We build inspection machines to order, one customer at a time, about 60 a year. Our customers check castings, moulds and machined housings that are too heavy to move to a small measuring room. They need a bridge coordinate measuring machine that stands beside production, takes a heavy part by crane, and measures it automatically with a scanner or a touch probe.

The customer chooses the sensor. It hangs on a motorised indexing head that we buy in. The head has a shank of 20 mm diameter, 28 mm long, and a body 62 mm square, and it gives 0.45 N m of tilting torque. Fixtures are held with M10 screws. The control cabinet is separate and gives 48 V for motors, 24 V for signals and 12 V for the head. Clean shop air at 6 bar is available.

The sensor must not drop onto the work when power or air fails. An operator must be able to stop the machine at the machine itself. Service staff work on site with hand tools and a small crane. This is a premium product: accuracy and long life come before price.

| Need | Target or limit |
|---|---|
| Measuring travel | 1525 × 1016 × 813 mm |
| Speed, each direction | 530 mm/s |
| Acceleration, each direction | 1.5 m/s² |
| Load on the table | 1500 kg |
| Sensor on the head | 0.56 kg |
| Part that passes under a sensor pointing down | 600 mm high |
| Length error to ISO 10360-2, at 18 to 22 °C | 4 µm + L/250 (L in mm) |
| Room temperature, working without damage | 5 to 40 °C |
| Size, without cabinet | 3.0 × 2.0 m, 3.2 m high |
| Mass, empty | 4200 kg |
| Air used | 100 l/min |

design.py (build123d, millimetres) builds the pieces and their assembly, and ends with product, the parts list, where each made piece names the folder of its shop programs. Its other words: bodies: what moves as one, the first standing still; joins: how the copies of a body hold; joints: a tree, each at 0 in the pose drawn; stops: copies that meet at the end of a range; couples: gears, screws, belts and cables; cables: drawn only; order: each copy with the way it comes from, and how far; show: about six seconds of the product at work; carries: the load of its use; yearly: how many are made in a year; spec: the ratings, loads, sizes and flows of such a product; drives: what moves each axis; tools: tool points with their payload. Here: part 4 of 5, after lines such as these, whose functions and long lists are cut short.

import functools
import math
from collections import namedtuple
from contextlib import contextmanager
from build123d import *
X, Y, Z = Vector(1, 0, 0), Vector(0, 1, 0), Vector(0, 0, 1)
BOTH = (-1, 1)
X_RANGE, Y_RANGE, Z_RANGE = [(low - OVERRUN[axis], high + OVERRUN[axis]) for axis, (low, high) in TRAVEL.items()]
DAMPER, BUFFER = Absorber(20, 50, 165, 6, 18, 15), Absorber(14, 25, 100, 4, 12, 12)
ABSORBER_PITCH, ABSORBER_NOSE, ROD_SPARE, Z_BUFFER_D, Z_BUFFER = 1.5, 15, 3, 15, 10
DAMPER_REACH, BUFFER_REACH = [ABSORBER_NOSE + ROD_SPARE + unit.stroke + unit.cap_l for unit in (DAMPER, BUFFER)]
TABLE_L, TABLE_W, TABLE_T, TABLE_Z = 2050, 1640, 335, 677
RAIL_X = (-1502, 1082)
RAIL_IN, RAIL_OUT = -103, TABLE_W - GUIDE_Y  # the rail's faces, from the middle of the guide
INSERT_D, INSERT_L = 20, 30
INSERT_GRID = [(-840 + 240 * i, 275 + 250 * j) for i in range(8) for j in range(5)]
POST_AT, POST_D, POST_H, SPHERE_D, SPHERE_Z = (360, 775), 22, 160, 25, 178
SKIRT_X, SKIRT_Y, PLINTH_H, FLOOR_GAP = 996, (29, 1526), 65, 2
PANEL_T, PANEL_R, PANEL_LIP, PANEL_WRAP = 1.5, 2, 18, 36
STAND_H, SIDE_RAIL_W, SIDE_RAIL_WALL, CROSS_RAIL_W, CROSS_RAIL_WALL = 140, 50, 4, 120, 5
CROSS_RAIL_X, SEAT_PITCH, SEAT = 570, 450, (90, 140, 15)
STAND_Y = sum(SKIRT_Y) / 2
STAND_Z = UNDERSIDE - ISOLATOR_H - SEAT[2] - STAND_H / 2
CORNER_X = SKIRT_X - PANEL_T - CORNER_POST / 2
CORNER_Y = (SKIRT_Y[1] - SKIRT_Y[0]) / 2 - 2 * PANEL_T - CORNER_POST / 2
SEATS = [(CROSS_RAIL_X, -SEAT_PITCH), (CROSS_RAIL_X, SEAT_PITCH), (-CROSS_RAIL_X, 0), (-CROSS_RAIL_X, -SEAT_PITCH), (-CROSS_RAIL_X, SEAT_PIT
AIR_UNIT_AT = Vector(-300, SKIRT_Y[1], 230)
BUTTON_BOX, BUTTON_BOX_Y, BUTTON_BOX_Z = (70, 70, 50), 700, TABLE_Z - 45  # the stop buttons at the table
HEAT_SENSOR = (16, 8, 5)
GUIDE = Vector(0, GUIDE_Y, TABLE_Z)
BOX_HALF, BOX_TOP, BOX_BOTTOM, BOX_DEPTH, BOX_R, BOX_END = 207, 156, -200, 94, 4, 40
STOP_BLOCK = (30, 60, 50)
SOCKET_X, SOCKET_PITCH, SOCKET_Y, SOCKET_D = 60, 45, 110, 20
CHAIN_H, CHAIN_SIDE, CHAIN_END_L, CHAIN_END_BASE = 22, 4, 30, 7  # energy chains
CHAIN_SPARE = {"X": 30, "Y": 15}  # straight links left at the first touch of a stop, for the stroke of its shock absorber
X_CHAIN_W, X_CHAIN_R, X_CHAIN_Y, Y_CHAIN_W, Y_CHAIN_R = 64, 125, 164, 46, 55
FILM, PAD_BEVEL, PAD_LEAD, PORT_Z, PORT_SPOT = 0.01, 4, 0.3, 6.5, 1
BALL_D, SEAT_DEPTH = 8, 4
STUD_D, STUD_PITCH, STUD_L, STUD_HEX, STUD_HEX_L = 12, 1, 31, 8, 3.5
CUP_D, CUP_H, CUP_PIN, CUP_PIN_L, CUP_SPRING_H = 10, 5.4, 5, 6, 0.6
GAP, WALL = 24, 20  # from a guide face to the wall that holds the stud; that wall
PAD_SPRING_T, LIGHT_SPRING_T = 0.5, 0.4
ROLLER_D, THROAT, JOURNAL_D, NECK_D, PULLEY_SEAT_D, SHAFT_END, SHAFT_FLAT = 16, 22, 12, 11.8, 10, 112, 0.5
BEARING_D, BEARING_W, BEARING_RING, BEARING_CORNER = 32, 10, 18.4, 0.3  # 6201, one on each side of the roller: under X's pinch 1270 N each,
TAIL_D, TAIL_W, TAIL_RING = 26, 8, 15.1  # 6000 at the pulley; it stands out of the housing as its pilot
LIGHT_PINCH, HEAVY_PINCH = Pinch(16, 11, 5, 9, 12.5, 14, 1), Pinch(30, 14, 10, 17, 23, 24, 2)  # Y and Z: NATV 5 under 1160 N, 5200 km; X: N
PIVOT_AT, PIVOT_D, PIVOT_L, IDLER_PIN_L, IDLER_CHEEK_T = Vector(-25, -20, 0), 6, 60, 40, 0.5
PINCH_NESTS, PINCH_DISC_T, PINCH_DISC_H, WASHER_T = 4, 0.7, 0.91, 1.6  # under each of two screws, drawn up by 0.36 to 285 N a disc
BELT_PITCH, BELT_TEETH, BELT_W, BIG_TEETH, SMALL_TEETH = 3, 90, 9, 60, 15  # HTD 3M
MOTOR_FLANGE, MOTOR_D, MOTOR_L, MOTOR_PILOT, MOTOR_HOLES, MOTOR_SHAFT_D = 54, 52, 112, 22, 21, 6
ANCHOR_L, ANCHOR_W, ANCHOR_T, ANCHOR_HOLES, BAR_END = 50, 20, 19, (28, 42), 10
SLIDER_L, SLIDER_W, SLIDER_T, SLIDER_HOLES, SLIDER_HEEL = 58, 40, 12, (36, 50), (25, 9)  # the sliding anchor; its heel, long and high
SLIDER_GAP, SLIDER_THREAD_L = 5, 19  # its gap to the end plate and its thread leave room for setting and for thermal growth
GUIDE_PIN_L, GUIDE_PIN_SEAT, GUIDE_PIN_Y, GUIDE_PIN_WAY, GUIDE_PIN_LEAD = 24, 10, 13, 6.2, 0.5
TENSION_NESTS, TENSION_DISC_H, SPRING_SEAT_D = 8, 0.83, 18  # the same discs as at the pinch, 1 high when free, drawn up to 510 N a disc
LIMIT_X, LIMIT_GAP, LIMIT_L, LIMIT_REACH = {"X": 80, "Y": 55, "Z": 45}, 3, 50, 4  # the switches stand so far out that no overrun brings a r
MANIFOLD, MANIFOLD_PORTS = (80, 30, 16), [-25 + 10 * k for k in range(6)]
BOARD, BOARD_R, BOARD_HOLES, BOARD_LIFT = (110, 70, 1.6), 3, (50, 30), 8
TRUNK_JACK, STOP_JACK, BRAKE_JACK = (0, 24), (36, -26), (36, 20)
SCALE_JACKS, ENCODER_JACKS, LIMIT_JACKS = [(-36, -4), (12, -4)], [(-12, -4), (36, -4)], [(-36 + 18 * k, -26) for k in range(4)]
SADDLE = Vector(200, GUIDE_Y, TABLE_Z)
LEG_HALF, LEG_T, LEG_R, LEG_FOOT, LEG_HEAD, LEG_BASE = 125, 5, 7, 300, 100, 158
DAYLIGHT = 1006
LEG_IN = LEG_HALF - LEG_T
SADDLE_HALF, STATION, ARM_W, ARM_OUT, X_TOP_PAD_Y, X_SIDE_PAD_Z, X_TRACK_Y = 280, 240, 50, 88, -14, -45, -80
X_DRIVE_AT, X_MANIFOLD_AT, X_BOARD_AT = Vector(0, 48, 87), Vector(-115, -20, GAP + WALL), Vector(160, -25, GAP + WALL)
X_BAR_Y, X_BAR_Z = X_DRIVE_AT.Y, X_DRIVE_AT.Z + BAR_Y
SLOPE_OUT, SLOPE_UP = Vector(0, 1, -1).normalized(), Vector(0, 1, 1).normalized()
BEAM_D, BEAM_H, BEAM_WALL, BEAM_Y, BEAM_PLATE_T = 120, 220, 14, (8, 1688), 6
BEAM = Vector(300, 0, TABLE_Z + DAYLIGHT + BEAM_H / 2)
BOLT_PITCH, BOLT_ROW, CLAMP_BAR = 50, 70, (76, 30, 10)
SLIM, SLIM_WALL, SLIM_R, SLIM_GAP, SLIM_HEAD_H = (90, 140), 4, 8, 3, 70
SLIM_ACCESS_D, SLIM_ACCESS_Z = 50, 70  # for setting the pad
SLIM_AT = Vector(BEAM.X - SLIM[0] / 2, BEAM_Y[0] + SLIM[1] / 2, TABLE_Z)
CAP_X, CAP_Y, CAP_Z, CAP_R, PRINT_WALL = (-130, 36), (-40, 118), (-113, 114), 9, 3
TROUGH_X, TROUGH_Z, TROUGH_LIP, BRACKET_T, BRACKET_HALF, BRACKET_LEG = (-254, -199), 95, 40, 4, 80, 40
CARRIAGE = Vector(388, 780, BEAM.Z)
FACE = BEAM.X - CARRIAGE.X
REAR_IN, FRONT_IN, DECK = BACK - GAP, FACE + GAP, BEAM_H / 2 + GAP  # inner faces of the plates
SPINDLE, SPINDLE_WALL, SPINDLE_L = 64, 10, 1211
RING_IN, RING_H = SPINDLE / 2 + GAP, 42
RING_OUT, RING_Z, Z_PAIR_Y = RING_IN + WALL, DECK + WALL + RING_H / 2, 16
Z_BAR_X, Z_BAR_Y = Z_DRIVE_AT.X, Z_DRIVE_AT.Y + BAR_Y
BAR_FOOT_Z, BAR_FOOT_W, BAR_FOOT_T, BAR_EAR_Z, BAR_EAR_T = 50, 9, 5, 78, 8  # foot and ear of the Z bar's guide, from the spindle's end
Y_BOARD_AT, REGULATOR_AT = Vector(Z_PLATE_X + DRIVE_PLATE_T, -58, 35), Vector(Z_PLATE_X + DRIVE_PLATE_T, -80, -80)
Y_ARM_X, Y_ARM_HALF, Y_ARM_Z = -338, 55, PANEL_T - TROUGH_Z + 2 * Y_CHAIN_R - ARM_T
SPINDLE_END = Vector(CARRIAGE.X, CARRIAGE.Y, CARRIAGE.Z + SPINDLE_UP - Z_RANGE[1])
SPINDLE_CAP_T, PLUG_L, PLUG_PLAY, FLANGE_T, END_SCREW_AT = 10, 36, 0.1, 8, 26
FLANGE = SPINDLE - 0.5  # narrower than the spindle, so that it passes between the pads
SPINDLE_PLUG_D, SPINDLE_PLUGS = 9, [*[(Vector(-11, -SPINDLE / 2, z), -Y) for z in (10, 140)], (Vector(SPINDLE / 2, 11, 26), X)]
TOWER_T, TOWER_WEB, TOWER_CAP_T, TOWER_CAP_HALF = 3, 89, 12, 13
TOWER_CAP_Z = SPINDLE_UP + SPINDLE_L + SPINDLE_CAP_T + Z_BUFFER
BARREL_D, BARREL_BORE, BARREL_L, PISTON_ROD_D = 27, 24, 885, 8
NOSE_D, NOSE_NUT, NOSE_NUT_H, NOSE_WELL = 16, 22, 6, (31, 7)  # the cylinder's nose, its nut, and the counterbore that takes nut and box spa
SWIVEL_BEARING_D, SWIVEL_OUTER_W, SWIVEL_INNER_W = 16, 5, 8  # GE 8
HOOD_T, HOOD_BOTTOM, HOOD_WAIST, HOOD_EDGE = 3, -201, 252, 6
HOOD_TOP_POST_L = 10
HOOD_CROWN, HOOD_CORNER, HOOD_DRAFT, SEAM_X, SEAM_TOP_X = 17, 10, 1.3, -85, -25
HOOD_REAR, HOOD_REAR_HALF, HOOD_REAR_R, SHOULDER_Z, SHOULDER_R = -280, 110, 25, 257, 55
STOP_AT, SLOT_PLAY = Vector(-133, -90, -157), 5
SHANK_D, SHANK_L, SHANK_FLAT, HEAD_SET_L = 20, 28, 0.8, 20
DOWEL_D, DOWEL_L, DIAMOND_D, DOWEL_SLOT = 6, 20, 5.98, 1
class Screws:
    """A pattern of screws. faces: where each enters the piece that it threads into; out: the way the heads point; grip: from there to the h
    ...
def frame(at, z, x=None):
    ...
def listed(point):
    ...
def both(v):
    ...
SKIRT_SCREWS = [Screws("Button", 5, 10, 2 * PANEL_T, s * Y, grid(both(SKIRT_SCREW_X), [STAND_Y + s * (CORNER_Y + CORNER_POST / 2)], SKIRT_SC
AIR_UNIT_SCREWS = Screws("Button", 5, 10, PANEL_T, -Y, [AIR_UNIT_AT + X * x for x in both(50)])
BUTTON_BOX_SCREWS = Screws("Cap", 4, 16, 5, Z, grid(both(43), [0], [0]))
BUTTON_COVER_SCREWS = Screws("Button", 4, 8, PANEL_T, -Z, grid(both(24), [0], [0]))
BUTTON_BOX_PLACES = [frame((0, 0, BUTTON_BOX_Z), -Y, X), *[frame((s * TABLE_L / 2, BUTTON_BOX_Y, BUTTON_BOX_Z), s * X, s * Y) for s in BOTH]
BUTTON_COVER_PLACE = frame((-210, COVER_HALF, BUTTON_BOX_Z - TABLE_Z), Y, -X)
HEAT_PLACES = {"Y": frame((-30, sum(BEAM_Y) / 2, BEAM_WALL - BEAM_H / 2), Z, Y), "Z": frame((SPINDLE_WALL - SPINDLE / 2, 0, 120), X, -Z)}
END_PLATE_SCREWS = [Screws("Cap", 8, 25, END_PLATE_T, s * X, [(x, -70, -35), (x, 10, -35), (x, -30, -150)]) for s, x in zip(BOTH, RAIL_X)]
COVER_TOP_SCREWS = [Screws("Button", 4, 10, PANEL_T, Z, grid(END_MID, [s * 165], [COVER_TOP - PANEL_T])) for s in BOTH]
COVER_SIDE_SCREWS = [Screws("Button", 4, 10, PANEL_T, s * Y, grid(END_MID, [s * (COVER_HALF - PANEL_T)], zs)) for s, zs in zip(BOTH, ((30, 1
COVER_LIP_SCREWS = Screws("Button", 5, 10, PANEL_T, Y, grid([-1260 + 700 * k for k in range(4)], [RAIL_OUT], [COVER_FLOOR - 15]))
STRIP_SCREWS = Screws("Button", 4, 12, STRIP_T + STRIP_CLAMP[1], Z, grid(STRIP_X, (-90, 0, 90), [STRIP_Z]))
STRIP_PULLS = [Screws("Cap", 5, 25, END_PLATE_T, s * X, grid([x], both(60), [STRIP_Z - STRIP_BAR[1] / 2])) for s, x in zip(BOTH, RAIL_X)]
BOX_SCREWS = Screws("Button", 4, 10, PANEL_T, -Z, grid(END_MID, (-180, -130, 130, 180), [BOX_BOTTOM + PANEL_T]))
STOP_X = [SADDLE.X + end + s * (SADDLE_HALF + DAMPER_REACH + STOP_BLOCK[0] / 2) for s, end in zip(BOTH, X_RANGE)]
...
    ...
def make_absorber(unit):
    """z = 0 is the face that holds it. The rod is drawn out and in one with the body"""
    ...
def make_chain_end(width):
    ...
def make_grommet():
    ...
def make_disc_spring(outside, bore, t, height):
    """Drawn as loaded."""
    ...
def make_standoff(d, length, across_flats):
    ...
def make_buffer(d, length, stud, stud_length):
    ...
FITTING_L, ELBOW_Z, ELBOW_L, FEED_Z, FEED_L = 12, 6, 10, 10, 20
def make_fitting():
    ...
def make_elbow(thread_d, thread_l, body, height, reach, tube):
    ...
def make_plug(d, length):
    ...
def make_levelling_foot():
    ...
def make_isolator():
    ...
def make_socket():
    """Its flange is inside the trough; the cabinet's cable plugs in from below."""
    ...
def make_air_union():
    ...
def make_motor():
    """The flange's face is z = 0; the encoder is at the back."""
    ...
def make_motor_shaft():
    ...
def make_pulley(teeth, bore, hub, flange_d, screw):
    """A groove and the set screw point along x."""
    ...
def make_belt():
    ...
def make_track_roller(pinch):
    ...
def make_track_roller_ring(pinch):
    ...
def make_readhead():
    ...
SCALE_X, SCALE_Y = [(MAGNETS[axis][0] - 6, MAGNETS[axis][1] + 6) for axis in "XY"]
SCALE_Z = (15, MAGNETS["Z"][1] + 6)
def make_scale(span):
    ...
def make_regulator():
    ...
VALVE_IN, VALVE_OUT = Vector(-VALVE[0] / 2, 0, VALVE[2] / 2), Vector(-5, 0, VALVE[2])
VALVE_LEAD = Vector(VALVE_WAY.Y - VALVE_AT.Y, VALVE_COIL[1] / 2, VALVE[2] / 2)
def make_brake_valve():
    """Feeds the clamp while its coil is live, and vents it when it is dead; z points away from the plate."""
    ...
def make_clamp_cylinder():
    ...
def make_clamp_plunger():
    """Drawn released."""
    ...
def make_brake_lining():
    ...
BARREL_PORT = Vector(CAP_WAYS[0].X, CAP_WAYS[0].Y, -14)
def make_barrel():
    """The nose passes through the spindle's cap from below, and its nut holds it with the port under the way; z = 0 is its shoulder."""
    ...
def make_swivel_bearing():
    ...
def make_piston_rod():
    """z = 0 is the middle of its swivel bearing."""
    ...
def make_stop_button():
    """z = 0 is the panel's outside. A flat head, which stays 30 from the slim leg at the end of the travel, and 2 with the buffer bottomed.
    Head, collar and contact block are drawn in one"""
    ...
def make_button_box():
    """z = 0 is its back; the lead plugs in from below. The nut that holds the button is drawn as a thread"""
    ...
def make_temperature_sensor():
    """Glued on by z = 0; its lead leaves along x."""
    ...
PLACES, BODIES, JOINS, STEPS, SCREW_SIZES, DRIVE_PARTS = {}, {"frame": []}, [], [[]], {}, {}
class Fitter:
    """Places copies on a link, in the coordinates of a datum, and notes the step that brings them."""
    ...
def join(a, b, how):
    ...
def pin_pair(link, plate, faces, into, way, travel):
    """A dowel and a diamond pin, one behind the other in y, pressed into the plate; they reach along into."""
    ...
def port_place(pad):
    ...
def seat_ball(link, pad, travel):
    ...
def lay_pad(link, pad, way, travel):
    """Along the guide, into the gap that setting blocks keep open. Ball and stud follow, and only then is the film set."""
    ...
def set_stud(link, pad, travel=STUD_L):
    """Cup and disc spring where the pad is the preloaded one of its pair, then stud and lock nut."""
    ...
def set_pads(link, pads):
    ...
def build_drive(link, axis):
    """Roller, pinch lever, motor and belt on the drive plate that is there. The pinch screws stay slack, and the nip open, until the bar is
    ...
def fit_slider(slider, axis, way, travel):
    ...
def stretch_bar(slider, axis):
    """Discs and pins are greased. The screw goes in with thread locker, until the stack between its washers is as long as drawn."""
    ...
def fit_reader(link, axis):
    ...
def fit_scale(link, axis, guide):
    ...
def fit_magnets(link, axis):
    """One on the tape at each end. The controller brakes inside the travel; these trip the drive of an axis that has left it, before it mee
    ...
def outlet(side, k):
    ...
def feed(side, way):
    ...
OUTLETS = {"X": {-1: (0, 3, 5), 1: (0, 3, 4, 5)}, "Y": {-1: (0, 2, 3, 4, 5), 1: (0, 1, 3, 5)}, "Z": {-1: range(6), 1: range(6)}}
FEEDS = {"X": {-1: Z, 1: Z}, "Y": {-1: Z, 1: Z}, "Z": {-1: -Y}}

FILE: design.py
def fit_manifold(link, axis):
    unit = link.at(MANIFOLD_PLACES[axis])
    with unit.group(f"{axis} manifold", Z, 20):
        unit.put("Manifold")
        for s in BOTH:
            unit.put_all("Tube fitting", s * Y, 6, [outlet(s, k) for k in OUTLETS[axis][s]])
            if spare := [outlet(s, k) for k in range(6) if k not in OUTLETS[axis][s]]:
                unit.put_all("Port plug", s * Y, 6, spare)
            unit.put("Feed elbow" if s in FEEDS[axis] else "End plug", s * X, 8, feed(s, FEEDS[axis].get(s)))
    unit.screw(MANIFOLD_SCREWS)


def fit_board(link, axis):
    unit = link.at(BOARD_PLACES[axis])
    unit.put_all("Board standoff", Z, 8, [Pos(p) for p in BOARD_POSTS.faces])
    unit.put("Junction board", Z, 20, Pos(0, 0, BOARD_LIFT))
    unit.screw(Screws("Cap", 3, 6, BOARD[2], Z, [p + Z * BOARD_LIFT for p in BOARD_POSTS.faces]))


def fit_button_box(unit, screws):
    unit.put("Button box", Z, 20)
    unit.screw(screws)
    unit.put("Stop button", Z, 45, Pos(0, 0, BUTTON_BOX[2]))


# stand and table
base = Fitter("frame")
stand = base.at(Pos(0, STAND_Y, STAND_Z))
cross_rails = stand.put_all("Cross rail", None, 0, [Pos(x, 0, 0) for x in both(CROSS_RAIL_X)])
for s in BOTH:
    side_rail = stand.put("Side rail", s * Y, 60, Pos(0, s * CORNER_Y, 0))
    for cross_rail in cross_rails:
        join(side_rail, cross_rail, "weld")  # fillet welds, here and below
    for a in BOTH:
        join(stand.put("Corner post", a * X, 70, Pos(a * CORNER_X, s * CORNER_Y, -STAND_Z) * Rot(0, 0, 90 - 90 * a)), side_rail, "weld")
for piece, way, z in (("Isolator seat", Z, STAND_H / 2), ("Foot plate", -Z, -STAND_H / 2 - SEAT[2])):
    for plate, (x, _) in zip(stand.put_all(piece, way, 20, [Pos(x, y, z) for x, y in SEATS]), SEATS):
        join(plate, cross_rails[x > 0], "weld")
for x, y in SEATS:
    with stand.group(f"foot {x} {y}", -Z, 60):
        stand.put("Levelling foot", place=Pos(x, y, -STAND_Z))
        stand.put("Foot nut", Z, 70, Pos(x, y, -STAND_H / 2 - SEAT[2] - 18))
isolators = stand.put_all("Isolator", Z, 20, [Pos(x, y, STAND_H / 2 + SEAT[2]) for x, y in SEATS])
granite = base.put("Granite", Z, 50)
for isolator in isolators:
    join(granite, isolator, "rests")
for insert in base.put_all("Table insert", Z, INSERT_L + 2, [Pos(x, y, TABLE_Z - INSERT_SINK) for x, y in INSERT_GRID]):
    join(insert, granite, "glue")
guide = base.at(Pos(GUIDE))
fit_scale(guide, "X", granite)

# saddle on the rail: it is slid on over setting blocks, and its pads follow
saddle = Fitter("bridge", Pos(SADDLE))


def fasten_arm(place, dowel, *screws):
    saddle.at(place).screw(*screws)
    join(saddle.put("Dowel", Z, 32, place * Pos(dowel - Z * DOWEL_L / 2)), saddle_plate, "press")


with saddle.group("saddle", X, RAIL_X[1] - SADDLE.X + SADDLE_HALF + 10):
    saddle_plate = saddle.put("Saddle plate")
    for place in WALL_PLACES:
        saddle.put("Cross wall", Z, 20, place)
        saddle.at(place).screw(WALL_SCREWS)
    for place in ARM_PLACES:
        saddle.put("Outer arm", -Z, 20, place)
        fasten_arm(place, ARM_DOWELS[1], OUTER_ARM_SCREWS)
    fit_reader(saddle, "X")
    with saddle.group("X drive", Z, 40):
        saddle.put("X drive plate", place=DRIVE_PLACES["X"])
        build_drive(saddle, "X")
        saddle.put("Belt guard", -Y, 30, DRIVE_PLACES["X"])
        saddle.at(DRIVE_PLACES["X"]).screw(GUARD_SCREWS)
    saddle.screw(X_PLATE_SCREWS)
    fit_manifold(saddle, "X")
    fit_board(saddle, "X")
for s, place, pad in zip(BOTH, ARM_PLACES, facing(X_PADS, -Y)):  # in the groove the pad stands first, and the arm brings its stud to the ball
    lay_pad(saddle, pad, s * X, 100)
    seat_ball(saddle, pad, 10)
    with saddle.group(f"inner arm {s}", [-Y * SEAT_DEPTH, s * X * 100]):
        saddle.put("Inner arm", place=place)
        set_stud(saddle, pad)
    fasten_arm(place, ARM_DOWELS[0], INNER_ARM_SCREWS, HEEL_SCREWS)
for pad in facing(X_PADS, Z) + facing(X_PADS, SLOPE_OUT):
    lay_pad(saddle, pad, -pad[3], 100)
    set_pads(saddle, [pad])
fit_magnets(guide, "X")
guide.put("Granite sensor", Y, 14, frame(HEAT_SEAT.faces[0], Y))

# stops, drive bar and dust strip
for s, x in zip(BOTH, STOP_X):
    stop = guide.at(Pos(x, X_TOP_PAD_Y, 0) * Rot(0, 0, 90 - 90 * s))
    stop.put("Stop block", Z, 20)
    stop.put("Damper", -X, DAMPER.body, frame((-STOP_BLOCK[0] / 2, 0, GAP + WALL / 2), -X))
    stop.put("Damper nut", X, DAMPER.body - STOP_BLOCK[0], frame((STOP_BLOCK[0] / 2, 0, GAP + WALL / 2), X))
guide.screw(STOP_SCREWS)
x_bar = guide.put("X drive bar", X, RAIL_X[1] - RAIL_X[0], Pos(RAIL_X[0], X_BAR_Y, X_BAR_Z))
x_slider, x_anchor = guide.at(X_ANCHOR_PLACES[0] * SLIDER_PLACE), guide.at(X_ANCHOR_PLACES[1])
fit_slider(x_slider, "X", -Z, 20)
for k, s in enumerate(BOTH):
    guide.put("Guide end plate", s * X, 20, END_PLACES[k])
    guide.screw(END_PLATE_SCREWS[k])
x_anchor.put("Bar anchor", -Z, 20)
guide.screw(X_ANCHOR_SCREW)
x_anchor.screw(BAR_SCREWS)
guide.put_all("Strip bar", Z, 20, STRIP_PLACES)
guide.screw(*STRIP_PULLS)
guide.put("Dust strip", Z, 20)
guide.put_all("Strip clamp", Z, 20, STRIP_PLACES)
guide.screw(STRIP_SCREWS)
stretch_bar(x_slider, "X")  # last, because the strip draws the end plates together

# legs and beam
with saddle.group("drive leg", Z, 150):
    leg_floor = saddle.put("Leg floor")
    shells = [saddle.put("Inner leg shell", -Y, 260), saddle.put("Outer leg shell", Y, 260, HALF_TURN)]
    leg_head = saddle.put("Leg head", Z, 40)
    join(*shells, "weld")  # TIG, dressed flush
    for shell in shells:
        join(shell, leg_floor, "weld")
        join(shell, leg_head, "weld")
    saddle.screw(LEG_HEAD_SCREWS)
saddle.screw(*TONGUE_SCREWS)
for place in WALL_PLACES:
    saddle.at(place).screw(*WALL_END_SCREWS)
    for s, at, shell in zip(BOTH, WALL_DOWELS, shells):
        join(saddle.put("Dowel", s * Y, DOWEL_L + 2, place * frame(at + s * Y * LEG_T, -s * Y)), shell, "press")
saddle.put("X cable arm", Y, 20)
saddle.screw(X_ARM_SCREWS)
saddle.put("X chain end", Z, 20, X_CHAIN_ENDS[1])
saddle.screw(X_CHAIN_SCREWS[1])
slim = Fitter("bridge", Pos(SLIM_AT))
lay_pad(slim, SLIM_PAD, Z, 30)
seat_ball(slim, SLIM_PAD, 10)
with slim.group("slim leg", Z, 40):
    slim_leg = slim.put("Slim leg")
    join(slim_leg, slim.put("Slim leg foot", -Z, 50), "weld")
    set_stud(slim, SLIM_PAD, DAYLIGHT)
    slim.put("Slim leg head", Z, SLIM_HEAD_H + 5)
    slim.screw(*SLIM_SCREWS)
    join(slim.put("Access plug", -X, 12, frame((-SLIM[0] / 2, 0, SLIM_ACCESS_Z), -X)), slim_leg, "snap")
beam = Fitter("bridge", Pos(BEAM))
for dowel in beam.put_all("Dowel", Z, 12, [Pos(p - Z * DOWEL_L / 2) for p in BEAM_DOWELS]):
    join(dowel, leg_head, "press")
ceramic_beam = beam.put("Beam", Z, 30)
join(beam.put("Temperature sensor", [Z * 10, Y * 860], place=HEAT_PLACES["Y"]), ceramic_beam, "glue")

beam.put_all("Clamp bar", Y, 220, [Pos(LEG_SEAT + (0, y, BEAM_WALL)) for y in both(BOLT_ROW)])
beam.put("Clamp bar", -Y, 110, Pos(SLIM_SEAT + Z * BEAM_WALL) * Rot(0, 0, 90))
for bolts in (DRIVE_LEG_BOLTS, SLIM_LEG_BOLTS):
    beam.screw(bolts)
    STEPS[-1][-1]["travel"] = BEAM_H + 30
for plug in beam.put_all("Hole plug", Z, 12, [Pos(p + Z * BEAM_H) for p in DRIVE_LEG_BOLTS.faces]):
    join(plug, ceramic_beam, "press")  # held by its ribs, which are not drawn
fit_scale(beam, "Y", ceramic_beam)
fit_magnets(beam, "Y")

# carriage round the beam
carriage = Fitter("carriage", Pos(CARRIAGE))
with carriage.group("carriage frame", Z, 320):
    top_plate = carriage.put("Top plate")
    with carriage.group("rear plate", -Z, 20):
        carriage.put("Rear plate")
        fit_reader(carriage, "Y")
    carriage.put("Front plate", -Z, 20)
    with carriage.group("front wall", X, 140):
        carriage.put("Z drive plate", place=DRIVE_PLACES["Z"])
        carriage.put("Air regulator", X, 20, frame(REGULATOR_AT, X, Z))
        carriage.screw(REGULATOR_SCREWS)
        carriage.put("Brake valve", -X, 20, VALVE_PLACE)
        carriage.screw(VALVE_SCREWS)
        fit_manifold(carriage, "Z")
        build_drive(carriage, "Z")
        fit_board(carriage, "Y")
    carriage.screw(TOP_SCREWS, Z_PLATE_SCREWS[1])
    for faces in (PLATE_DOWELS[:2], PLATE_DOWELS[2:]):
        pin_pair(carriage, top_plate, faces, -Z, Z, 32)
    with carriage.group("Z clamp", Y, 90):
        clamp_body = carriage.put("Clamp body")
        join(carriage.put("Brake lining", -X, 25, Pos(Z_BAR_X, CLAMP_JAW[0], CLAMP_AT.Z)), clamp_body, "glue")
    carriage.screw(CLAMP_SCREWS)
    with carriage.group("Y drive", -Y, 100):
        carriage.put("Y drive plate", place=DRIVE_PLACES["Y"])
        build_drive(carriage, "Y")
    carriage.screw(Y_PLATE_SCREWS)
    carriage.put("Hanger", -Y, 20, Pos(Y_HANGER_SCREW.faces[0]))
    carriage.screw(Y_HANGER_SCREW)
    fit_manifold(carriage, "Y")
    carriage.put("Y cable arm", -X, 20)
    carriage.screw(Y_ARM_SCREWS)
for pad in Y_PADS[:-1]:
    lay_pad(carriage, pad, Y if pad[1].Y > 0 else -Y if pad[1].Y < 0 else Y, 150)
set_pads(carriage, Y_PADS[:-1])
with carriage.group("carriage floor", [-Z * 10, X * 3, -Z * 120]):
    bottom_plate = carriage.put("Bottom plate")
    with carriage.group("Z reader", Z, 20):
        carriage.put("Reader post")
        fit_reader(carriage, "Z")
    carriage.screw(Z_POST_SCREWS)
carriage.screw(BOTTOM_SCREWS, Z_PLATE_SCREWS[0])
lay_pad(carriage, Y_PADS[-1], Y, 150)
set_pads(carriage, Y_PADS[-1:])
y_band = beam.put("Y drive band", -Y, BEAM_Y[1] - BEAM_Y[0], Y_ANCHOR_PLACES[0])
y_slider, y_anchor = beam.at(Y_ANCHOR_PLACES[0] * SLIDER_PLACE), beam.at(Y_ANCHOR_PLACES[1])
fit_slider(y_slider, "Y", -X, SLIDER_L + 2 * SLIDER_GAP)
y_anchor.put("Bar anchor", -X, ANCHOR_L + 5)
y_anchor.screw(BAR_SCREWS)
for s, piece, end, screws in zip(BOTH, ("Tension plate", "Beam end plate"), (NEAR_END, FAR_END), BEAM_PLATE_SCREWS):
    beam.put(piece, s * Y, 20, end)
    beam.screw(screws)
y_anchor.screw(ANCHOR_PULL)
stretch_bar(y_slider, "Y")
for s, piece, plate in zip(BOTH, ("Lower ring", "Upper ring"), (bottom_plate, top_plate)):
    pin_pair(carriage, plate, [p + Z * s * (DECK + WALL) for p in RING_DOWELS], s * Z, s * Z, 12)
    carriage.put(piece, s * Z, 30)
    carriage.screw(RING_SCREWS[s > 0])
carriage.put_all("Z buffer", Z, 8, [Pos(0, y, RING_Z + RING_H / 2) for y in both(Z_BUFFER_Y)])

# spindle with its counterbalance: it is lowered through the empty rings, the open nip and the open clamp, and its pads follow
ram = Fitter("spindle", Pos(SPINDLE_END))
with ram.group("spindle", Z, CARRIAGE.Z + RING_Z + RING_H + Z_BUFFER - SPINDLE_END.Z):
    ceramic_spindle, *_ = ram.step([ram.copy("Spindle"), *[ram.copy("Spindle plug", frame(at, out)) for at, out in SPINDLE_PLUGS]])
    fit_scale(ram, "Z", ceramic_spindle)
    join(ram.put("Temperature sensor", [X * 8, -Z * 140], place=HEAT_PLACES["Z"]), ceramic_spindle, "glue")
    with ram.group("counterbalance", Z, BARREL_L + 30):
        ram.put("Spindle cap")
        ram.step([ram.copy("Balance cylinder", Pos(0, 0, SPINDLE_L - CAP_PLUG_L)), carriage.copy("Balance rod", Pos(0, 0, ROD_EYE_Z))], -Z, 450)
        ram.put("Nose nut", Z, 450, Pos(0, 0, SPINDLE_L + SPINDLE_CAP_T - NOSE_WELL[1]))
    ram.screw(SPINDLE_CAP_SCREWS)
    z_bar = ram.put("Z drive bar", Y, 20)
    ram.screw(Z_BAR_SCREWS)
for s in BOTH:
    for pad in Z_PADS[s]:
        lay_pad(carriage, pad, s * Z, 70)
    set_pads(carriage, Z_PADS[s])
carriage.step([carriage.copy(piece, frame(CLAMP_AT, Y)) for piece in ("Clamp cylinder", "Clamp plunger")], Y, 20)
fit_magnets(ram, "Z")
carriage.put("Rod nut", Z, 22, Pos(0, 0, ROD_EYE_Z - SWIVEL_INNER_W / 2 - 4))
carriage.put("Tower", Z, TOWER_Z[1] - TOWER_Z[0] + 20)
carriage.screw(*TOWER_SCREWS)
with carriage.group("tower cap", Z, 40):
    join(carriage.put("Tower cap"), carriage.put("Swivel bearing", Z, 10, Pos(0, 0, ROD_EYE_Z)), "press")
    carriage.put_all("Z buffer", -Z, 8, [frame((0, y, TOWER_CAP_Z), -Z) for y in both(Z_BUFFER_Y)])
carriage.screw(*TOWER_CAP_SCREWS)
carriage.put("Rod nut", Z, 14, Pos(0, 0, ROD_EYE_Z + SWIVEL_INNER_W / 2))

# trough, buffers and covers of the bridge
beam.put_all("Trough bracket", -X, 20, BRACKET_PLACES)
beam.screw(BRACKET_SCREWS)
for place in BRACKET_PLACES:
    buffer = beam.at(place * frame((Y_BUFFER_X, 0, 0), -Y))
    buffer.put("Buffer", Z, BUFFER.body)
    buffer.put("Buffer nut", Z, BUFFER_REACH + 2)
    buffer.put("Buffer nut", -Z, BUFFER.body, frame(-Z * BRACKET_T, -Z))
beam.put("Beam cap", -Y, CAP_Y[1] + 10)
beam.screw(CAP_SCREWS)
beam.put("Band cover", X, 40)
beam.screw(CLAMP_COVER_SCREWS)
saddle.put("Hatch", Y, 20)
saddle.screw(HATCH_SCREWS)

# hood
HOOD_POSTS = ((HOOD_TOP_POSTS, HOOD_TOP_POST_L), (HOOD_BACK_POST, HOOD_BACK_POST_L), (HOOD_REAR_POSTS, 25))
HOOD_SCREWS = [Screws("Button", 4, 10, HOOD_T, posts.out, [p + posts.out * length for p in posts.faces]) for posts, length in HOOD_POSTS]
for posts, length in HOOD_POSTS:
    carriage.put_all(f"Standoff {length}", posts.out, 8, [frame(p, posts.out) for p in posts.faces])
with carriage.group("hood rear", -X, 270):
    carriage.put("Hood rear")
    button = carriage.at(frame(STOP_AT, STOP_OUT, Z))
    button.put("Stop button", Z, 45)
    button.put("Button nut", -Z, 42, Pos(0, 0, -HOOD_T - 5))
carriage.screw(*HOOD_SCREWS[1:])
with carriage.group("hood front", X, 260):
    hood_front = carriage.put("Hood front")
    join(carriage.put("Hood window", X, 20), hood_front, "glue")
    for s, seat in zip(BOTH, HOOD_BLOCK_SCREWS.faces):
        join(carriage.put("Hood block", -s * Y, 20, Pos(seat) * Rot(0, 0, -s * HOOD_DRAFT)), hood_front, "glue")
carriage.screw(HOOD_SCREWS[0])
carriage.put("Belly plate", -Z, CARRIAGE.Z + BELLY_Z - SPINDLE_END.Z + 20)
for screws in (BELLY_SCREWS, HOOD_BLOCK_SCREWS):  # from below the hood's rim
    carriage.screw(screws)
    STEPS[-1][-1]["travel"] = screws.length + BELLY_Z - HOOD_BOTTOM
carriage.put("Y chain end", Z, 20, Y_CHAIN_ENDS[1])
carriage.screw(Y_CHAIN_SCREWS[1])
with beam.group("cable trough", -X, 70):
    beam.put("Cable trough")
    beam.put("Y chain end", Z, 20, Y_CHAIN_ENDS[0])
    beam.screw(Y_CHAIN_SCREWS[0])
beam.screw(TROUGH_SCREWS)

# guide covers and skirts
guide.put("Inner cover", [-Y * 15, Z * 20])
with guide.group("outer cover", Y, 140):
    guide.put("Outer cover")
    fit_button_box(guide.at(BUTTON_COVER_PLACE), BUTTON_COVER_SCREWS)
    guide.put_all("Socket", Z, 22, [Pos(p + Z * PANEL_T) for p in SOCKETS[1:]])
    guide.put("Air union", Z, 22, Pos(SOCKETS[0] + Z * PANEL_T))
    guide.put_all("Socket nut", -Z, 20, [Pos(p - Z * 4) for p in SOCKETS])
    guide.put("X chain end", Z, 20, X_CHAIN_ENDS[0])
    guide.screw(X_CHAIN_SCREWS[0])
guide.screw(*COVER_TOP_SCREWS, *COVER_SIDE_SCREWS, COVER_LIP_SCREWS)
for s, x in zip(BOTH, RAIL_X):
    guide.put("End box", s * X, BOX_DEPTH + 5, Pos(x, 0, 0) * Rot(0, 0, 90 - 90 * s))
guide.screw(BOX_SCREWS)
for piece in ("End plinth", "End skirt"):
    for s in BOTH:
        base.put(piece, s * X, 45, Pos(s * SKIRT_X, STAND_Y, 0) * Rot(0, 0, 90 - 90 * s))
for piece in ("Side plinth", "Side skirt"):
    base.put(piece, -Y, 40, Pos(0, SKIRT_Y[0], 0))
base.put("Side plinth", Y, 40, FAR_SIDE)
with base.group("service skirt", Y, 130):
    base.put("Service skirt", place=FAR_SIDE)
    base.put("Air unit", Y, 20, frame(AIR_UNIT_AT, Y, -X))
    base.screw(AIR_UNIT_SCREWS)
base.screw(*SKIRT_SCREWS)
for place in BUTTON_BOX_PLACES:
    fit_button_box(base.at(place), BUTTON_BOX_SCREWS)

# bar guide, head, scanner and reference sphere
ram.put("Bar guide", -Z, BAR_EAR_T + 5)
ram.screw(BAR_GUIDE_SCREWS)
ram.put("Head adapter", -Z, PLUG_L + 5)
ram.screw(ADAPTER_SCREWS)
ram.step([ram.copy("Head body"), ram.at(body="swivel").copy("Head swivel"), ram.at(body="knuckle").copy("Head knuckle")], -Z, SHANK_L + 5)
for way in HEAD_SET_WAYS:
    ram.put("Set screw M4x20", way, FLANGE / 2, frame(HEAD_SET_AT + way * (SHANK_D / 2 - SHANK_FLAT + HEAD_SET_L), way))
sensor = ram.at(body="knuckle")
sensor.step([sensor.copy("Scanner"), sensor.copy("Scanner cover")], -Z, 15)
base.put("Reference post", Z, 20, Pos(*POST_AT, TABLE_Z - INSERT_SINK + 0.5))
base.put("Reference sphere", Z, 12, Pos(*POST_AT, TABLE_Z + POST_H))


# ---------------------------------------------------------------- cables and tubes
# Those of X and Y roll in energy chains, whose links are drawn as two side strands. Each loop is drawn with its bend where it lies at the far end of the stroke
CABLES, BEND = [], 3.6  # bend radius, in diameters
MOTOR_CABLE, TRUNK, PROBE_CABLE, LEAD, FEED_TUBE, TUBE = (6, "#d9731a plastic"), (7, "grey plastic"), (5, "black plastic"), (3, "black plastic"), (8, "blue plastic"), (4, "blue plastic")
CHAIN_STRAND = (CHAIN_SIDE, "black plastic")


def cable(kind, *runs):
    """runs: (link, corners in its coordinates). Every corner is rounded, by its fourth number if it has one; between two links the cable hangs free."""
    (d, finish), through = kind, []
    for link, corners in runs:
        points = [link.point(tuple(corner)[:3]) for corner in corners]
        ways = [(b - a).normalized() for a, b in zip(points, points[1:])]
        spots = [(points[0], ways[0])]
        for corner, p, a, b in zip(corners[1:], points[1:], ways, ways[1:]):
            half, r = math.radians(a.get_angle(b)) / 2, (*corner, BEND * d)[3]
            if half > 0.01:
                spots += [(p - a * r * math.tan(half), a), (p + (b - a).normalized() * r * (1 / math.cos(half) - 1), (a + b).normalized()), (p + b * r * math.tan(half), b)]
        for p, way in [*spots, (points[-1], ways[-1])]:
            if not through or listed(p) != through[-1][1]:
                through.append([link.body, listed(p), listed(way)])
    CABLES.append({"d": d, "finish": finish, "through": through})


def stub(place, tip, way, length):
    """The end of a cable in a port, and its first corner."""
    return [(place * Pos(Vector(tip) + way * k)).position for k in (0, length)]


def from_outlet(axis, side, k, length=15):
    return stub(MANIFOLD_PLACES[axis] * outlet(side, k), Z * FITTING_L, Z, length)


def from_feed(axis, side, length=33):
    return stub(MANIFOLD_PLACES[axis] * feed(side, FEEDS[axis][side]), (FEED_L, 0, FEED_Z), X, length)


def to_pad(pad, length=15):
    return stub(port_place(pad), *(((ELBOW_L, 0, ELBOW_Z), X) if pad[4] else (Z * FITTING_L, Z)), length)[::-1]


def to_jack(axis, jack, length=28):
    return stub(BOARD_PLACES[axis], (*jack, BOARD_LIFT + BOARD[2]), Z, length)[::-1]


def from_reader(axis, length):
    return stub(READER_PLACES[axis], Z * READER_TOP, Z, length + GAP + READER_WALL[axis] - READER_TOP)


def from_limit(axis, side, length=12):
    return stub(READER_PLACES[axis], (side * LIMIT_X[axis], 0, LIMIT_GAP + LIMIT_L), Z, length)


def from_motor(axis, offset, length):
    return stub(DRIVE_PLACES[axis] * MOTOR_PLACES[axis], (offset, 0, -MOTOR_L), -Z, length)


X_LANES, Y_LANES = [X_CHAIN_Y + 8 * (k - 3) for k in range(7)], [sum(TROUGH_X) / 2 + 7.5 * (i - 2) for i in range(5)]
X_LOOP_Z, Y_LOOP_Z = [[end.position.Z + CHAIN_H / 2 for end in ends] for ends in (X_CHAIN_ENDS, Y_CHAIN_ENDS)]
X_LOOP_X = SADDLE.X + X_CHAIN_ARM.X + X_RANGE[0] - CHAIN_END_L / 2 - CHAIN_SPARE["X"]
Y_LOOP_Y = CARRIAGE.Y + Y_CHAIN_ARM.Y + Y_RANGE[0] - CHAIN_END_L / 2 - CHAIN_SPARE["Y"]
Z_LOOP_Z, RISER_X, RISERS = RING_Z + RING_H / 2 + 4, HOOD_REAR + 13, [43 - 11.5 * i for i in range(5)]
STRIP_PASS = LEG_IN - 5.3  # between the dust strip and the side of the leg
UNDER_BRACKET = -BRACKET_HALF - 7


def x_bend(lane):
    return [*[(X_LOOP_X - X_CHAIN_R, lane, z, X_CHAIN_R) for z in X_LOOP_Z], (X_LOOP_X, lane, X_LOOP_Z[1])]


def y_bend(lane):
    return [*[(lane, Y_LOOP_Y - Y_CHAIN_R, z, Y_CHAIN_R) for z in Y_LOOP_Z], (lane, Y_LOOP_Y, Y_LOOP_Z[1])]


def x_loop(k, turn_x, *corners):
    """From socket k through the chain to the cable arm, where it turns in at turn_x."""
    socket, lane, (low, high) = SOCKETS[k], X_LANES[k], X_LOOP_Z
    return [(guide, [socket + Z * (PANEL_T + 18), socket + Z * 55, (socket.X - 70, lane, socket.Z + 55), (socket.X - 130, lane, low), *x_bend(lane)]),
            (saddle, [(X_CHAIN_ARM.X - CHAIN_END_L / 2, lane, high), (turn_x, lane, high), *corners])]


def up_the_leg(i, x):
    """Past the dust strip at x, through the head of the leg and under the bracket, into lane i of the chain."""
    way, y, lane, floor = sum(LEG_WAY[0]) / 2, LEG_WAY[1][1] - 12 - 12 * i, Y_LANES[i] + BEAM.X - SADDLE.X, BEAM.Z - TABLE_Z + UNDER_BRACKET
    return [(saddle, [(x, STRIP_PASS, 150), (x, STRIP_PASS, 220), (way, y, DAYLIGHT - 120), (way, y, floor), (lane, y - 10, floor), (lane, -130, floor)]),
            (beam, [(Y_LANES[i], BRACKET_Y[1] - 100, Y_LOOP_Z[0]), *y_bend(Y_LANES[i])])]


def into_the_leg(k, i):
    x = 50 - 14 * i
    return [*x_loop(k, x - 25, (x, STRIP_PASS, 95), (x, STRIP_PASS, 145)), *up_the_leg(i, x)]


def over_the_deck(i, z, *corners):
    """From the carriage's arm into the hood, and up its back to z."""
    lane, high = Y_LANES[i] + FACE, Y_LOOP_Z[1]
    return carriage, [(lane, -Y_ARM_HALF, high), (lane, RISERS[i], high), (RISER_X, RISERS[i], high + 32), (RISER_X, RISERS[i], z), *corners]


def z_loop(s, *end):
    """Up the tower's web to the ties; from there it hangs, and rises again to the spindle's cap."""
    web, way, top = TOWER_WEB - TOWER_T - 4, CAP_WAYS[s > 0], SPINDLE_L + SPINDLE_CAP_T + 27
    return [(carriage, [(web, s * 58, 480), (web, s * 58, Z_TIE + 50), (web, s * 11, Z_TIE + 50), (web, s * 11, Z_LOOP_Z), (45, s * 55, Z_LOOP_Z), (45, s * 55, Z_LOOP_Z + 19)]),
            (ram, [(45, s * 55, top - 19), (45, s * 55, top), (way.X, way.Y, top), *end])]


for s in BOTH:
    lane = X_CHAIN_Y + s * (X_CHAIN_W - CHAIN_SIDE) / 2
    start, end = [place.position.X - CHAIN_END_L / 2 for place in X_CHAIN_ENDS]
    cable(CHAIN_STRAND, (guide, [(start, lane, X_LOOP_Z[0]), *x_bend(lane)]), (saddle, [(end - 5, lane, X_LOOP_Z[1]), (end, lane, X_LOOP_Z[1])]))
    lane = sum(TROUGH_X) / 2 + s * (Y_CHAIN_W - CHAIN_SIDE) / 2
    start, end = [place.position.Y - CHAIN_END_L / 2 for place in Y_CHAIN_ENDS]
    cable(CHAIN_STRAND, (beam, [(lane, start, Y_LOOP_Z[0]), *y_bend(lane)]), (carriage, [(lane + FACE, end - 5, Y_LOOP_Z[1]), (lane + FACE, end, Y_LOOP_Z[1])]))

# air: service unit, X manifold, Y manifold, Z manifold
cable(FEED_TUBE, (base, [AIR_UNIT_AT + (116, 28, 0), AIR_UNIT_AT + (260, 28, 0), GUIDE + SOCKETS[0] - Z * 250, GUIDE + SOCKETS[0] - Z * 16.5]))
cable(FEED_TUBE, *x_loop(0, -68, (-62, 85, 100), *from_feed("X", 1, 40)[::-1]))
cable(FEED_TUBE, (saddle, [*from_feed("X", -1, 42), (-22, STRIP_PASS, 114), (-22, STRIP_PASS, 145)]), *up_the_leg(1, -22), over_the_deck(1, 215, *from_feed("Y", 1)[::-1]))
cable(FEED_TUBE, (carriage, [*from_feed("Y", -1, 36), (-80, -110, 200), (115, -110, 165), (125, -50, -18), *from_feed("Z", -1, 32)[::-1]]))
for s in BOTH:
    top_pad, side_pad, slope_pad = X_PADS[3 * (s > 0):][:3]
    x, reach = X_WAYS[s > 0], abs(X_WAYS[0] - X_MANIFOLD_AT.X) - MANIFOLD[1] / 2 - FITTING_L
    for k, pad, under in ((3, top_pad, []), (0, side_pad, [(RAIL_IN - 13, 12)]), (5, slope_pad, [(RAIL_OUT + 13, 12), (RAIL_OUT + 13, -30)])):
        y, end = X_MANIFOLD_AT.Y + MANIFOLD_PORTS[k], to_pad(pad, STATION - pad[0] / 2 - FITTING_L + PORT_SPOT + X_WAYS[0])
        drop = [(x, y, 12)] if s > 0 or under else []
        turn = [(end[0].X, y, 12)] if s > 0 and under else []
        cable(TUBE, (saddle, [*from_outlet("X", -s, k, reach), *drop, *turn, *[(end[0].X, *p) for p in under], *end]))
cable(TUBE, (saddle, [*from_outlet("X", 1, 4, 17), (-159, 24, 67), (-159, 75, 67), (-45, 75, 67), (-45, STRIP_PASS, 95), (-45, STRIP_PASS, 185), (-45, 40, 230), (BEAM.X - SADDLE.X + BEAM_AIR[0].X, 0, 800), (BEAM.X - SADDLE.X + BEAM_AIR[0].X, 0, 950)]),
      (beam, [BEAM_AIR[0] - Z * 40, BEAM_AIR[0] + Z * 30, BEAM_AIR[1] + Z * 30, BEAM_AIR[1] - Z * 100]), (slim, to_pad(SLIM_PAD, 100)))
for side, ports in ((-1, ((0, 2), (2, 6), (3, 3), (5, 1))), (1, ((0, 0), (1, 4), (3, 7), (5, 5)))):
    for k, n in ports:
        end, start = to_pad(Y_PADS[n], 25.5 if n < 2 else 15), from_outlet("Y", side, k, 9)
        cable(TUBE, (carriage, [*start, (end[0].X, end[0].Y, start[0].Z), *end[n > 1:]]))

cable(TUBE, (carriage, [*from_outlet("Y", -1, 4, 9), (FACE + 8, 42, DECK + WALL + 8), (FACE + 12, 40, 30), (FACE + 12, 0, -50), *to_pad(Y_PADS[-1], 31)]))
for s in BOTH:
    pair_rear, pair_front, side_pad = Z_PADS[-1][s > 0], Z_PADS[-1][2 + (s > 0)], Z_PADS[-1][4 + (s > 0)]
    past_spindle = [(-38.5, 38, -82), (0, 42, -82), (32, 60, -116)] if s > 0 else [(-28, -44, -128), (40, -46, -126)]  # beside the bar it arches over the bar guide
    for k, pad, corners in ((0, pair_front, []), (1, side_pad, [(41, s * 39, -124)]), (2, pair_rear, past_spindle)):
        cable(TUBE, (carriage, [*from_outlet("Z", 1, 3 + k if s > 0 else 2 - k, 13), *corners[::-1], *to_pad(pad)]))
for k, pad, corners in ((0, 0, [(41, -38, 40), (-38, -38, 118)]), (1, 2, [(43, -15, 100), (40, -38, 128)]), (2, 1, [(43, -5, 100)]), (4, 3, [(43, 15, 105), (40, 39, 130)])):
    cable(TUBE, (carriage, [*from_outlet("Z", -1, k, 40)[:2 if k == 0 else 1], *corners, *to_pad(Z_PADS[1][pad])]))
cable(TUBE, (carriage, [*from_outlet("Z", -1, 5, 151), *stub(VALVE_PLACE, VALVE_IN, -X, 15)[::-1]]))
cable(TUBE, (carriage, [*stub(VALVE_PLACE, VALVE_OUT, Z, 18), (18, 118, CLAMP_AT.Z), *stub(frame(CLAMP_AT, Y), Z * 32, Z, 18)[::-1]]))
cable(TUBE, (carriage, [*from_outlet("Z", -1, 3, 20), (125, 5, -23), (125, -114, -50), *stub(frame(REGULATOR_AT, X, Z), (0, 18, 22), Y, 16)[::-1]]))
cable(TUBE, (carriage, [*stub(frame(REGULATOR_AT, X, Z), (20, 0, 22), X, 12), (118, -75, 0), (112, -30, 215), (82, -30, 275), (82, -58, 400), (82, -58, 470)]), *z_loop(-1, BARREL_PORT + Z * (SPINDLE_L - CAP_PLUG_L)))

# motors, signal trunks and probe
cable(TRUNK, *x_loop(1, -55, (-20, 97, 66), (136, 97, 66), (136, 62, 100), *to_jack("X", TRUNK_JACK, 46)))
cable(MOTOR_CABLE, *x_loop(6, 10, *from_motor("X", -7, 100)[::-1]))
Z_MOTOR_CAP = (DRIVE_PLACES["Z"] * MOTOR_PLACES["Z"] * Pos(0, 0, 19 - MOTOR_L)).position
cable(PROBE_CABLE, *into_the_leg(5, 0), over_the_deck(0, 185, (-190, 90, 185), (10, 90, 185), (10, 90, 270), (82, 58, 380), (82, 58, 470)), *z_loop(1, (15.5, 15.5, 250), (0, 0, 150), (0, 0, -FLANGE_T - 10)))
cable(MOTOR_CABLE, *into_the_leg(4, 2), over_the_deck(2, 222, (-82, 54, 205), (-82, 54, 125), (-75, 95, 90), Z_MOTOR_CAP + Z * 70, Z_MOTOR_CAP + Z * 22))
cable(TRUNK, *into_the_leg(3, 3), over_the_deck(3, 195, (-190, -88, 195), (112, -88, 195), *to_jack("Y", TRUNK_JACK, 40)))
cable(MOTOR_CABLE, *into_the_leg(2, 4), over_the_deck(4, 175, (-205, -100, 175), (100, -100, 175), (100, -102, -50), *from_motor("Y", 8, 24)[::-1]))

# leads to the two junction boards
cable(LEAD, (saddle, [*from_reader("X", 40), (120, X_TRACK_Y, 84), *to_jack("X", SCALE_JACKS[0], 30)]))
cable(LEAD, (saddle, [*from_motor("X", 8, 14), (150, 93, 105), *to_jack("X", ENCODER_JACKS[0], 40)]))
for s, jack in zip(BOTH, LIMIT_JACKS):
    cable(LEAD, (saddle, [*from_limit("X", s, 20), (s * LIMIT_X["X"] + 25, X_TRACK_Y - 14 + 4 * s, 73), (150, X_TRACK_Y - 14 + 4 * s, 73), *to_jack("X", jack, 20)]))
for k, (start, jack) in enumerate(((from_limit("Y", -1), LIMIT_JACKS[0]), (from_reader("Y", 18), SCALE_JACKS[0]), (from_limit("Y", 1), LIMIT_JACKS[1]))):
    rear, z = start[1], -190 + 4 * k
    cable(LEAD, (carriage, [*start, (rear.X, rear.Y / 2, -80), (rear.X, rear.Y / 2, z), (-200, -81, z), (95, -81, z), (134, -52 + 4 * k, -130 + 5 * k), (134, -52 + 4 * k, -40 + 5 * k), *to_jack("Y", jack)]))
cable(LEAD, (carriage, [*stub(frame(STOP_AT, -STOP_OUT), Z * 42, Z, 15), (-105, -40, -172), (-90, -83, -176), (100, -83, -176), (105, -30, -120), *to_jack("Y", STOP_JACK)]))
cable(LEAD, (carriage, [*from_motor("Y", -8, 16), (98, -72, -34), *to_jack("Y", ENCODER_JACKS[0])]))
for k, (start, jack) in enumerate(((from_limit("Z", -1), LIMIT_JACKS[2]), (from_reader("Z", 29), SCALE_JACKS[1]), (from_limit("Z", 1), LIMIT_JACKS[3]))):
    cable(LEAD, (carriage, [*start, (10, -100, -56 + 6 * k), (45, -97, -45 + 6 * k), (92, -92, -45 + 6 * k), *to_jack("Y", jack, 28 + 10 * (k % 2))]))
cable(LEAD, (carriage, [Z_MOTOR_CAP + X * 3 - Z * 22, (Z_MOTOR_CAP.X + 3, ENCODER_WAY.Y, ENCODER_WAY.Z), ENCODER_WAY + X * 48, *to_jack("Y", ENCODER_JACKS[1])]))
cable(LEAD, (carriage, [*stub(VALVE_PLACE, VALVE_LEAD, Y, 19), VALVE_WAY + X * 48, *to_jack("Y", BRAKE_JACK)]))


# leads of the temperature sensors: to the last socket, to the saddle's board beside the slim leg's air tube, and to the probe cable's plug in the head
def from_heat(axis, length):
    return stub(HEAT_PLACES[axis], (HEAT_SENSOR[0] / 2, 0, HEAT_SENSOR[2] / 2), X, length)


cable(LEAD, (guide, [HEAT_SEAT.faces[0] + Y * 3, HEAT_SEAT.faces[0] + Y * (SOCKET_Y - RAIL_OUT), SOCKETS[7] + Z * (PANEL_T + 18)]))
cable(LEAD, (saddle, [*to_jack("X", ENCODER_JACKS[1], 36)[::-1], (165, 106, 88), (57.5, STRIP_PASS, 88), (57.5, STRIP_PASS, 220), (44.5, 0, 800), (44.5, 0, 950)]),
      (beam, [BEAM_AIR[0] + (4.5, 0, -40), BEAM_AIR[0] + (4.5, 0, 36), (-30, 900, -74), *from_heat("Y", 24)[::-1]]))
cable(LEAD, (ram, [*from_heat("Z", 15), (-4.2, 0, 55), (-4.2, 0, -FLANGE_T - 10)]))


def copies(name, piece):
    return [place * piece for place in PLACES[name]]


if __name__ == "__main__":
    assembly = Compound(children=[
        *copies("Cross rail", make_cross_rail()),  # Cross rail
        *copies("Side rail", make_side_rail()),  # Side rail
        *copies("Corner post", make_corner_post()),  # Corner post
        *copies("Isolator seat", make_isolator_seat()),  # Isolator seat
        *copies("Foot plate", make_foot_plate()),  # Foot plate
        *copies("Levelling foot", make_levelling_foot()),  # Levelling foot
        *copies("Foot nut", make_nut(20, 30, 18)),  # Foot nut
        *copies("Isolator", make_isolator()),  # Isolator
        *copies("Granite", make_granite()),  # Granite
        *copies("Table insert", make_table_insert()),  # Table insert
        *copies("X scale", make_scale(SCALE_X)),  # X scale
        *copies("Temperature sensor", make_temperature_sensor()),  # Temperature sensor
        *copies("Granite sensor", make_plug(6, 12)),  # Granite sensor
        *copies("Saddle plate", make_saddle_plate()),  # Saddle plate
        *copies("Cross wall", make_cross_wall()),  # Cross wall
        *copies("Inner arm", make_inner_arm()),  # Inner arm
        *copies("Dowel", make_dowel()),  # Dowel
        *copies("Outer arm", make_outer_arm()),  # Outer arm
        *copies("Reader spacer", make_reader_spacer()),  # Reader spacer
        *copies("Readhead", make_readhead()),  # Readhead
        *copies("Lead grommet", make_grommet()),  # Lead grommet
        *copies("Limit switch", make_ring(0, 8, 0, LIMIT_L)),  # Limit switch
        *copies("Switch nut", make_nut(8, 13, 4)),  # Switch nut
        *copies("X drive plate", make_x_drive_plate()),  # X drive plate
        *copies("Drive housing", make_drive_housing()),  # Drive housing
        *copies("Bearing outer ring", make_ring(BEARING_RING + 0.1, BEARING_D, 0, BEARING_W)),  # Bearing outer ring
        *copies("Bearing inner ring", make_inner_ring(JOURNAL_D, BEARING_RING, BEARING_W)),  # Bearing inner ring
        *copies("Tail bearing outer ring", make_ring(TAIL_RING + 0.1, TAIL_D, 0, TAIL_W)),  # Tail bearing outer ring
        *copies("Tail bearing inner ring", make_inner_ring(PULLEY_SEAT_D, TAIL_RING, TAIL_W)),  # Tail bearing inner ring
        *copies("Roller shaft", make_roller_shaft()),  # Roller shaft
        *copies("Pivot pin", make_dowel(PIVOT_D, PIVOT_L)),  # Pivot pin
        *copies("X pinch lever", make_x_pinch_lever()),  # X pinch lever
        *copies("X track roller ring", make_track_roller_ring(HEAVY_PINCH)),  # X track roller ring
        *copies("X track roller", make_track_roller(HEAVY_PINCH)),  # X track roller
        *copies("X roller pin", make_dowel(HEAVY_PINCH.pin, IDLER_PIN_L)),  # X roller pin
        *copies("Pinch lever", make_pinch_lever()),  # Pinch lever
        *copies("Track roller ring", make_track_roller_ring(LIGHT_PINCH)),  # Track roller ring
        *copies("Track roller", make_track_roller(LIGHT_PINCH)),  # Track roller
        *copies("Roller pin", make_dowel(LIGHT_PINCH.pin, IDLER_PIN_L)),  # Roller pin
        *copies("Washer", make_ring(6.4, 12, 0, WASHER_T)),  # Washer
        *copies("Pinch spring", make_disc_spring(12.5, 6.2, PINCH_DISC_T, PINCH_DISC_H)),  # Pinch spring
        *copies("Servo motor", make_motor()),  # Servo motor
        *copies("Motor shaft", make_motor_shaft()),  # Motor shaft
        *copies("Pulley spacer", make_pulley_spacer()),  # Pulley spacer
        *copies("Big pulley", make_pulley(BIG_TEETH, PULLEY_SEAT_D, 33, 60, 5)),  # Big pulley
        *copies("Set screw M5x10", make_set_screw(5, 10)),  # Set screw M5x10
        *copies("Small pulley", make_pulley(SMALL_TEETH, MOTOR_SHAFT_D, 14, 17, 3)),  # Small pulley
        *copies("Set screw M3x4", make_set_screw(3, 4)),  # Set screw M3x4
        *copies("Belt", make_belt()),  # Belt
        *copies("Belt guard", make_belt_guard()),  # Belt guard
        *copies("Manifold", make_manifold()),  # Manifold
        *copies("Tube fitting", make_fitting()),  # Tube fitting
        *copies("Port plug", make_plug(5, 4)),  # Port plug
        *copies("Feed elbow", make_elbow(10, 6, 15, FEED_Z, FEED_L, FEED_TUBE[0])),  # Feed elbow
        *copies("Board standoff", make_standoff(3, BOARD_LIFT, 5.5)),  # Board standoff
        *copies("Junction board", make_junction_board()),  # Junction board
        *copies("Pad stud", make_pad_stud()),  # Pad stud
        *copies("Lock nut", make_nut(STUD_D, 18, 6)),  # Lock nut
        *copies("Spring cup", make_spring_cup()),  # Spring cup
        *copies("Pad spring", make_disc_spring(10, 5.2, PAD_SPRING_T, CUP_SPRING_H)),  # Pad spring
        *copies("Spring stud", make_spring_stud()),  # Spring stud
        *copies("Ball", make_ball(BALL_D)),  # Ball
        *copies("Air pad 90", make_air_pad_90()),  # Air pad 90
        *copies("Orifice", make_orifice()),  # Orifice
        *copies("Air pad 80", make_air_pad_80()),  # Air pad 80
        *copies("Limit magnet", make_ring(0, 6, 0, 2)),  # Limit magnet
        *copies("Stop block", make_stop_block()),  # Stop block
        *copies("Damper", make_absorber(DAMPER)),  # Damper
        *copies("Damper nut", make_nut(DAMPER.d, 30, 10)),  # Damper nut
        *copies("X drive bar", make_x_drive_bar()),  # X drive bar
        *copies("Bar anchor", make_bar_anchor()),  # Bar anchor
        *copies("Sliding anchor", make_sliding_anchor()),  # Sliding anchor
        *copies("Guide pin", make_dowel(DOWEL_D, GUIDE_PIN_L)),  # Guide pin
        *copies("Large washer", make_ring(6.4, SPRING_SEAT_D, 0, WASHER_T)),  # Large washer
        *copies("Anchor spring", make_disc_spring(12.5, 6.2, PINCH_DISC_T, TENSION_DISC_H)),  # Anchor spring
        *copies("Guide end plate", make_guide_end_plate()),  # Guide end plate
        *copies("Strip bar", make_strip_bar()),  # Strip bar
        *copies("Dust strip", make_dust_strip()),  # Dust strip
        *copies("Strip clamp", make_strip_clamp()),  # Strip clamp
        *copies("Leg floor", make_leg_floor()),  # Leg floor
        *copies("Inner leg shell", make_inner_leg_shell()),  # Inner leg shell
        *copies("Outer leg shell", make_outer_leg_shell()),  # Outer leg shell
        *copies("Leg head", make_leg_head()),  # Leg head
        *copies("X cable arm", make_x_cable_arm()),  # X cable arm
        *copies("X chain end", make_chain_end(X_CHAIN_W)),  # X chain end
        *copies("Slim leg", make_slim_leg()),  # Slim leg
        *copies("Slim leg foot", make_slim_leg_foot()),  # Slim leg foot
        *copies("Pad elbow", make_elbow(5, 4, 8, ELBOW_Z, ELBOW_L, 4)),  # Pad elbow
        *copies("Slim leg head", make_slim_leg_head()),  # Slim leg head
        *copies("Access plug", make_access_plug()),  # Access plug
        *copies("Beam", make_beam()),  # Beam
        *copies("Clamp bar", make_clamp_bar()),  # Clamp bar
        *copies("Hole plug", make_hole_plug(ACCESS_D)),  # Hole plug
        *copies("Y scale", make_scale(SCALE_Y)),  # Y scale
        *copies("Top plate", make_top_plate()),  # Top plate
        *copies("Rear plate", make_rear_plate()),  # Rear plate
        *copies("Front plate", make_front_plate()),  # Front plate
        *copies("Z drive plate", make_z_drive_plate()),  # Z drive plate
        *copies("Air regulator", make_regulator()),  # Air regulator
        *copies("Brake valve", make_brake_valve()),  # Brake valve
        *copies("End plug", make_plug(10, 6)),  # End plug
        *copies("Diamond pin", make_diamond_pin()),  # Diamond pin
        *copies("Clamp body", make_clamp_body()),  # Clamp body
        *copies("Brake lining", make_brake_lining()),  # Brake lining
        *copies("Clamp cylinder", make_clamp_cylinder()),  # Clamp cylinder
        *copies("Clamp plunger", make_clamp_plunger()),  # Clamp plunger
        *copies("Y drive plate", make_y_drive_plate()),  # Y drive plate
        *copies("Hanger", make_ring(5.3, 10, 0, Y_HANGER_L)),  # Hanger
        *copies("Y cable arm", make_y_cable_arm()),  # Y cable arm
        *copies("Air pad 60", make_air_pad_60()),  # Air pad 60
        *copies("Bottom plate", make_bottom_plate()),  # Bottom plate
        *copies("Reader post", make_reader_post()),  # Reader post
        *copies("Y drive band", make_y_drive_band()),  # Y drive band
        *copies("Beam end plate", make_beam_end_plate()),  # Beam end plate
        *copies("Tension plate", make_tension_plate()),  # Tension plate
        *copies("Lower ring", make_lower_ring()),  # Lower ring
        *copies("Light pad spring", make_disc_spring(10, 5.2, LIGHT_SPRING_T, CUP_SPRING_H)),  # Light pad spring
        *copies("Air pad 30", make_air_pad_30()),  # Air pad 30
        *copies("Air pad 40", make_air_pad_40()),  # Air pad 40
        *copies("Upper ring", make_upper_ring()),  # Upper ring
        *copies("Z buffer", make_buffer(Z_BUFFER_D, Z_BUFFER, 4, 6)),  # Z buffer
        *copies("Spindle", make_spindle()),  # Spindle
        *copies("Spindle plug", make_ring(0, SPINDLE_PLUG_D, -SPINDLE_WALL, 0)),  # Spindle plug
        *copies("Z scale", make_scale(SCALE_Z)),  # Z scale
        *copies("Spindle cap", make_spindle_cap()),  # Spindle cap
        *copies("Balance cylinder", make_barrel()),  # Balance cylinder
        *copies("Balance rod", make_piston_rod()),  # Balance rod
        *copies("Nose nut", make_nut(NOSE_D, NOSE_NUT, NOSE_NUT_H)),  # Nose nut
        *copies("Z drive bar", make_z_drive_bar()),  # Z drive bar
        *copies("Rod nut", make_nut(8, 13, 4)),  # Rod nut
        *copies("Tower", make_tower()),  # Tower
        *copies("Tower cap", make_tower_cap()),  # Tower cap
        *copies("Swivel bearing", make_swivel_bearing()),  # Swivel bearing
        *copies("Trough bracket", make_trough_bracket()),  # Trough bracket
        *copies("Buffer", make_absorber(BUFFER)),  # Buffer
        *copies("Buffer nut", make_nut(BUFFER.d, 21, 7)),  # Buffer nut
        *copies("Beam cap", make_beam_cap()),  # Beam cap
        *copies("Band cover", make_band_cover()),  # Band cover
        *copies("Hatch", make_hatch()),  # Hatch
        *copies("Standoff 10", make_standoff(4, HOOD_TOP_POST_L, 7)),  # Standoff 10
        *copies("Standoff 40", make_standoff(4, HOOD_BACK_POST_L, 7)),  # Standoff 40
        *copies("Standoff 25", make_standoff(4, 25, 7)),  # Standoff 25
        *copies("Hood rear", make_hood_rear()),  # Hood rear
        *copies("Stop button", make_stop_button()),  # Stop button
        *copies("Button nut", make_nut(22, 27, 5)),  # Button nut
        *copies("Hood front", make_hood_front()),  # Hood front
        *copies("Hood window", make_hood_window()),  # Hood window
        *copies("Hood block", make_hood_block()),  # Hood block
        *copies("Belly plate", make_belly_plate()),  # Belly plate
        *copies("Cable trough", make_cable_trough()),  # Cable trough
        *copies("Y chain end", make_chain_end(Y_CHAIN_W)),  # Y chain end
        *copies("Inner cover", make_inner_cover()),  # Inner cover
        *copies("Outer cover", make_outer_cover()),  # Outer cover
        *copies("Button box", make_button_box()),  # Button box
        *copies("Socket", make_socket()),  # Socket
        *copies("Air union", make_air_union()),  # Air union
        *copies("Socket nut", make_nut(SOCKET_D, 26, 4)),  # Socket nut
        *copies("End box", make_end_box()),  # End box
        *copies("End plinth", make_end_plinth()),  # End plinth
        *copies("End skirt", make_end_skirt()),  # End skirt
        *copies("Side plinth", make_side_plinth()),  # Side plinth
        *copies("Side skirt", make_side_skirt()),  # Side skirt
        *copies("Service skirt", make_service_skirt()),  # Service skirt
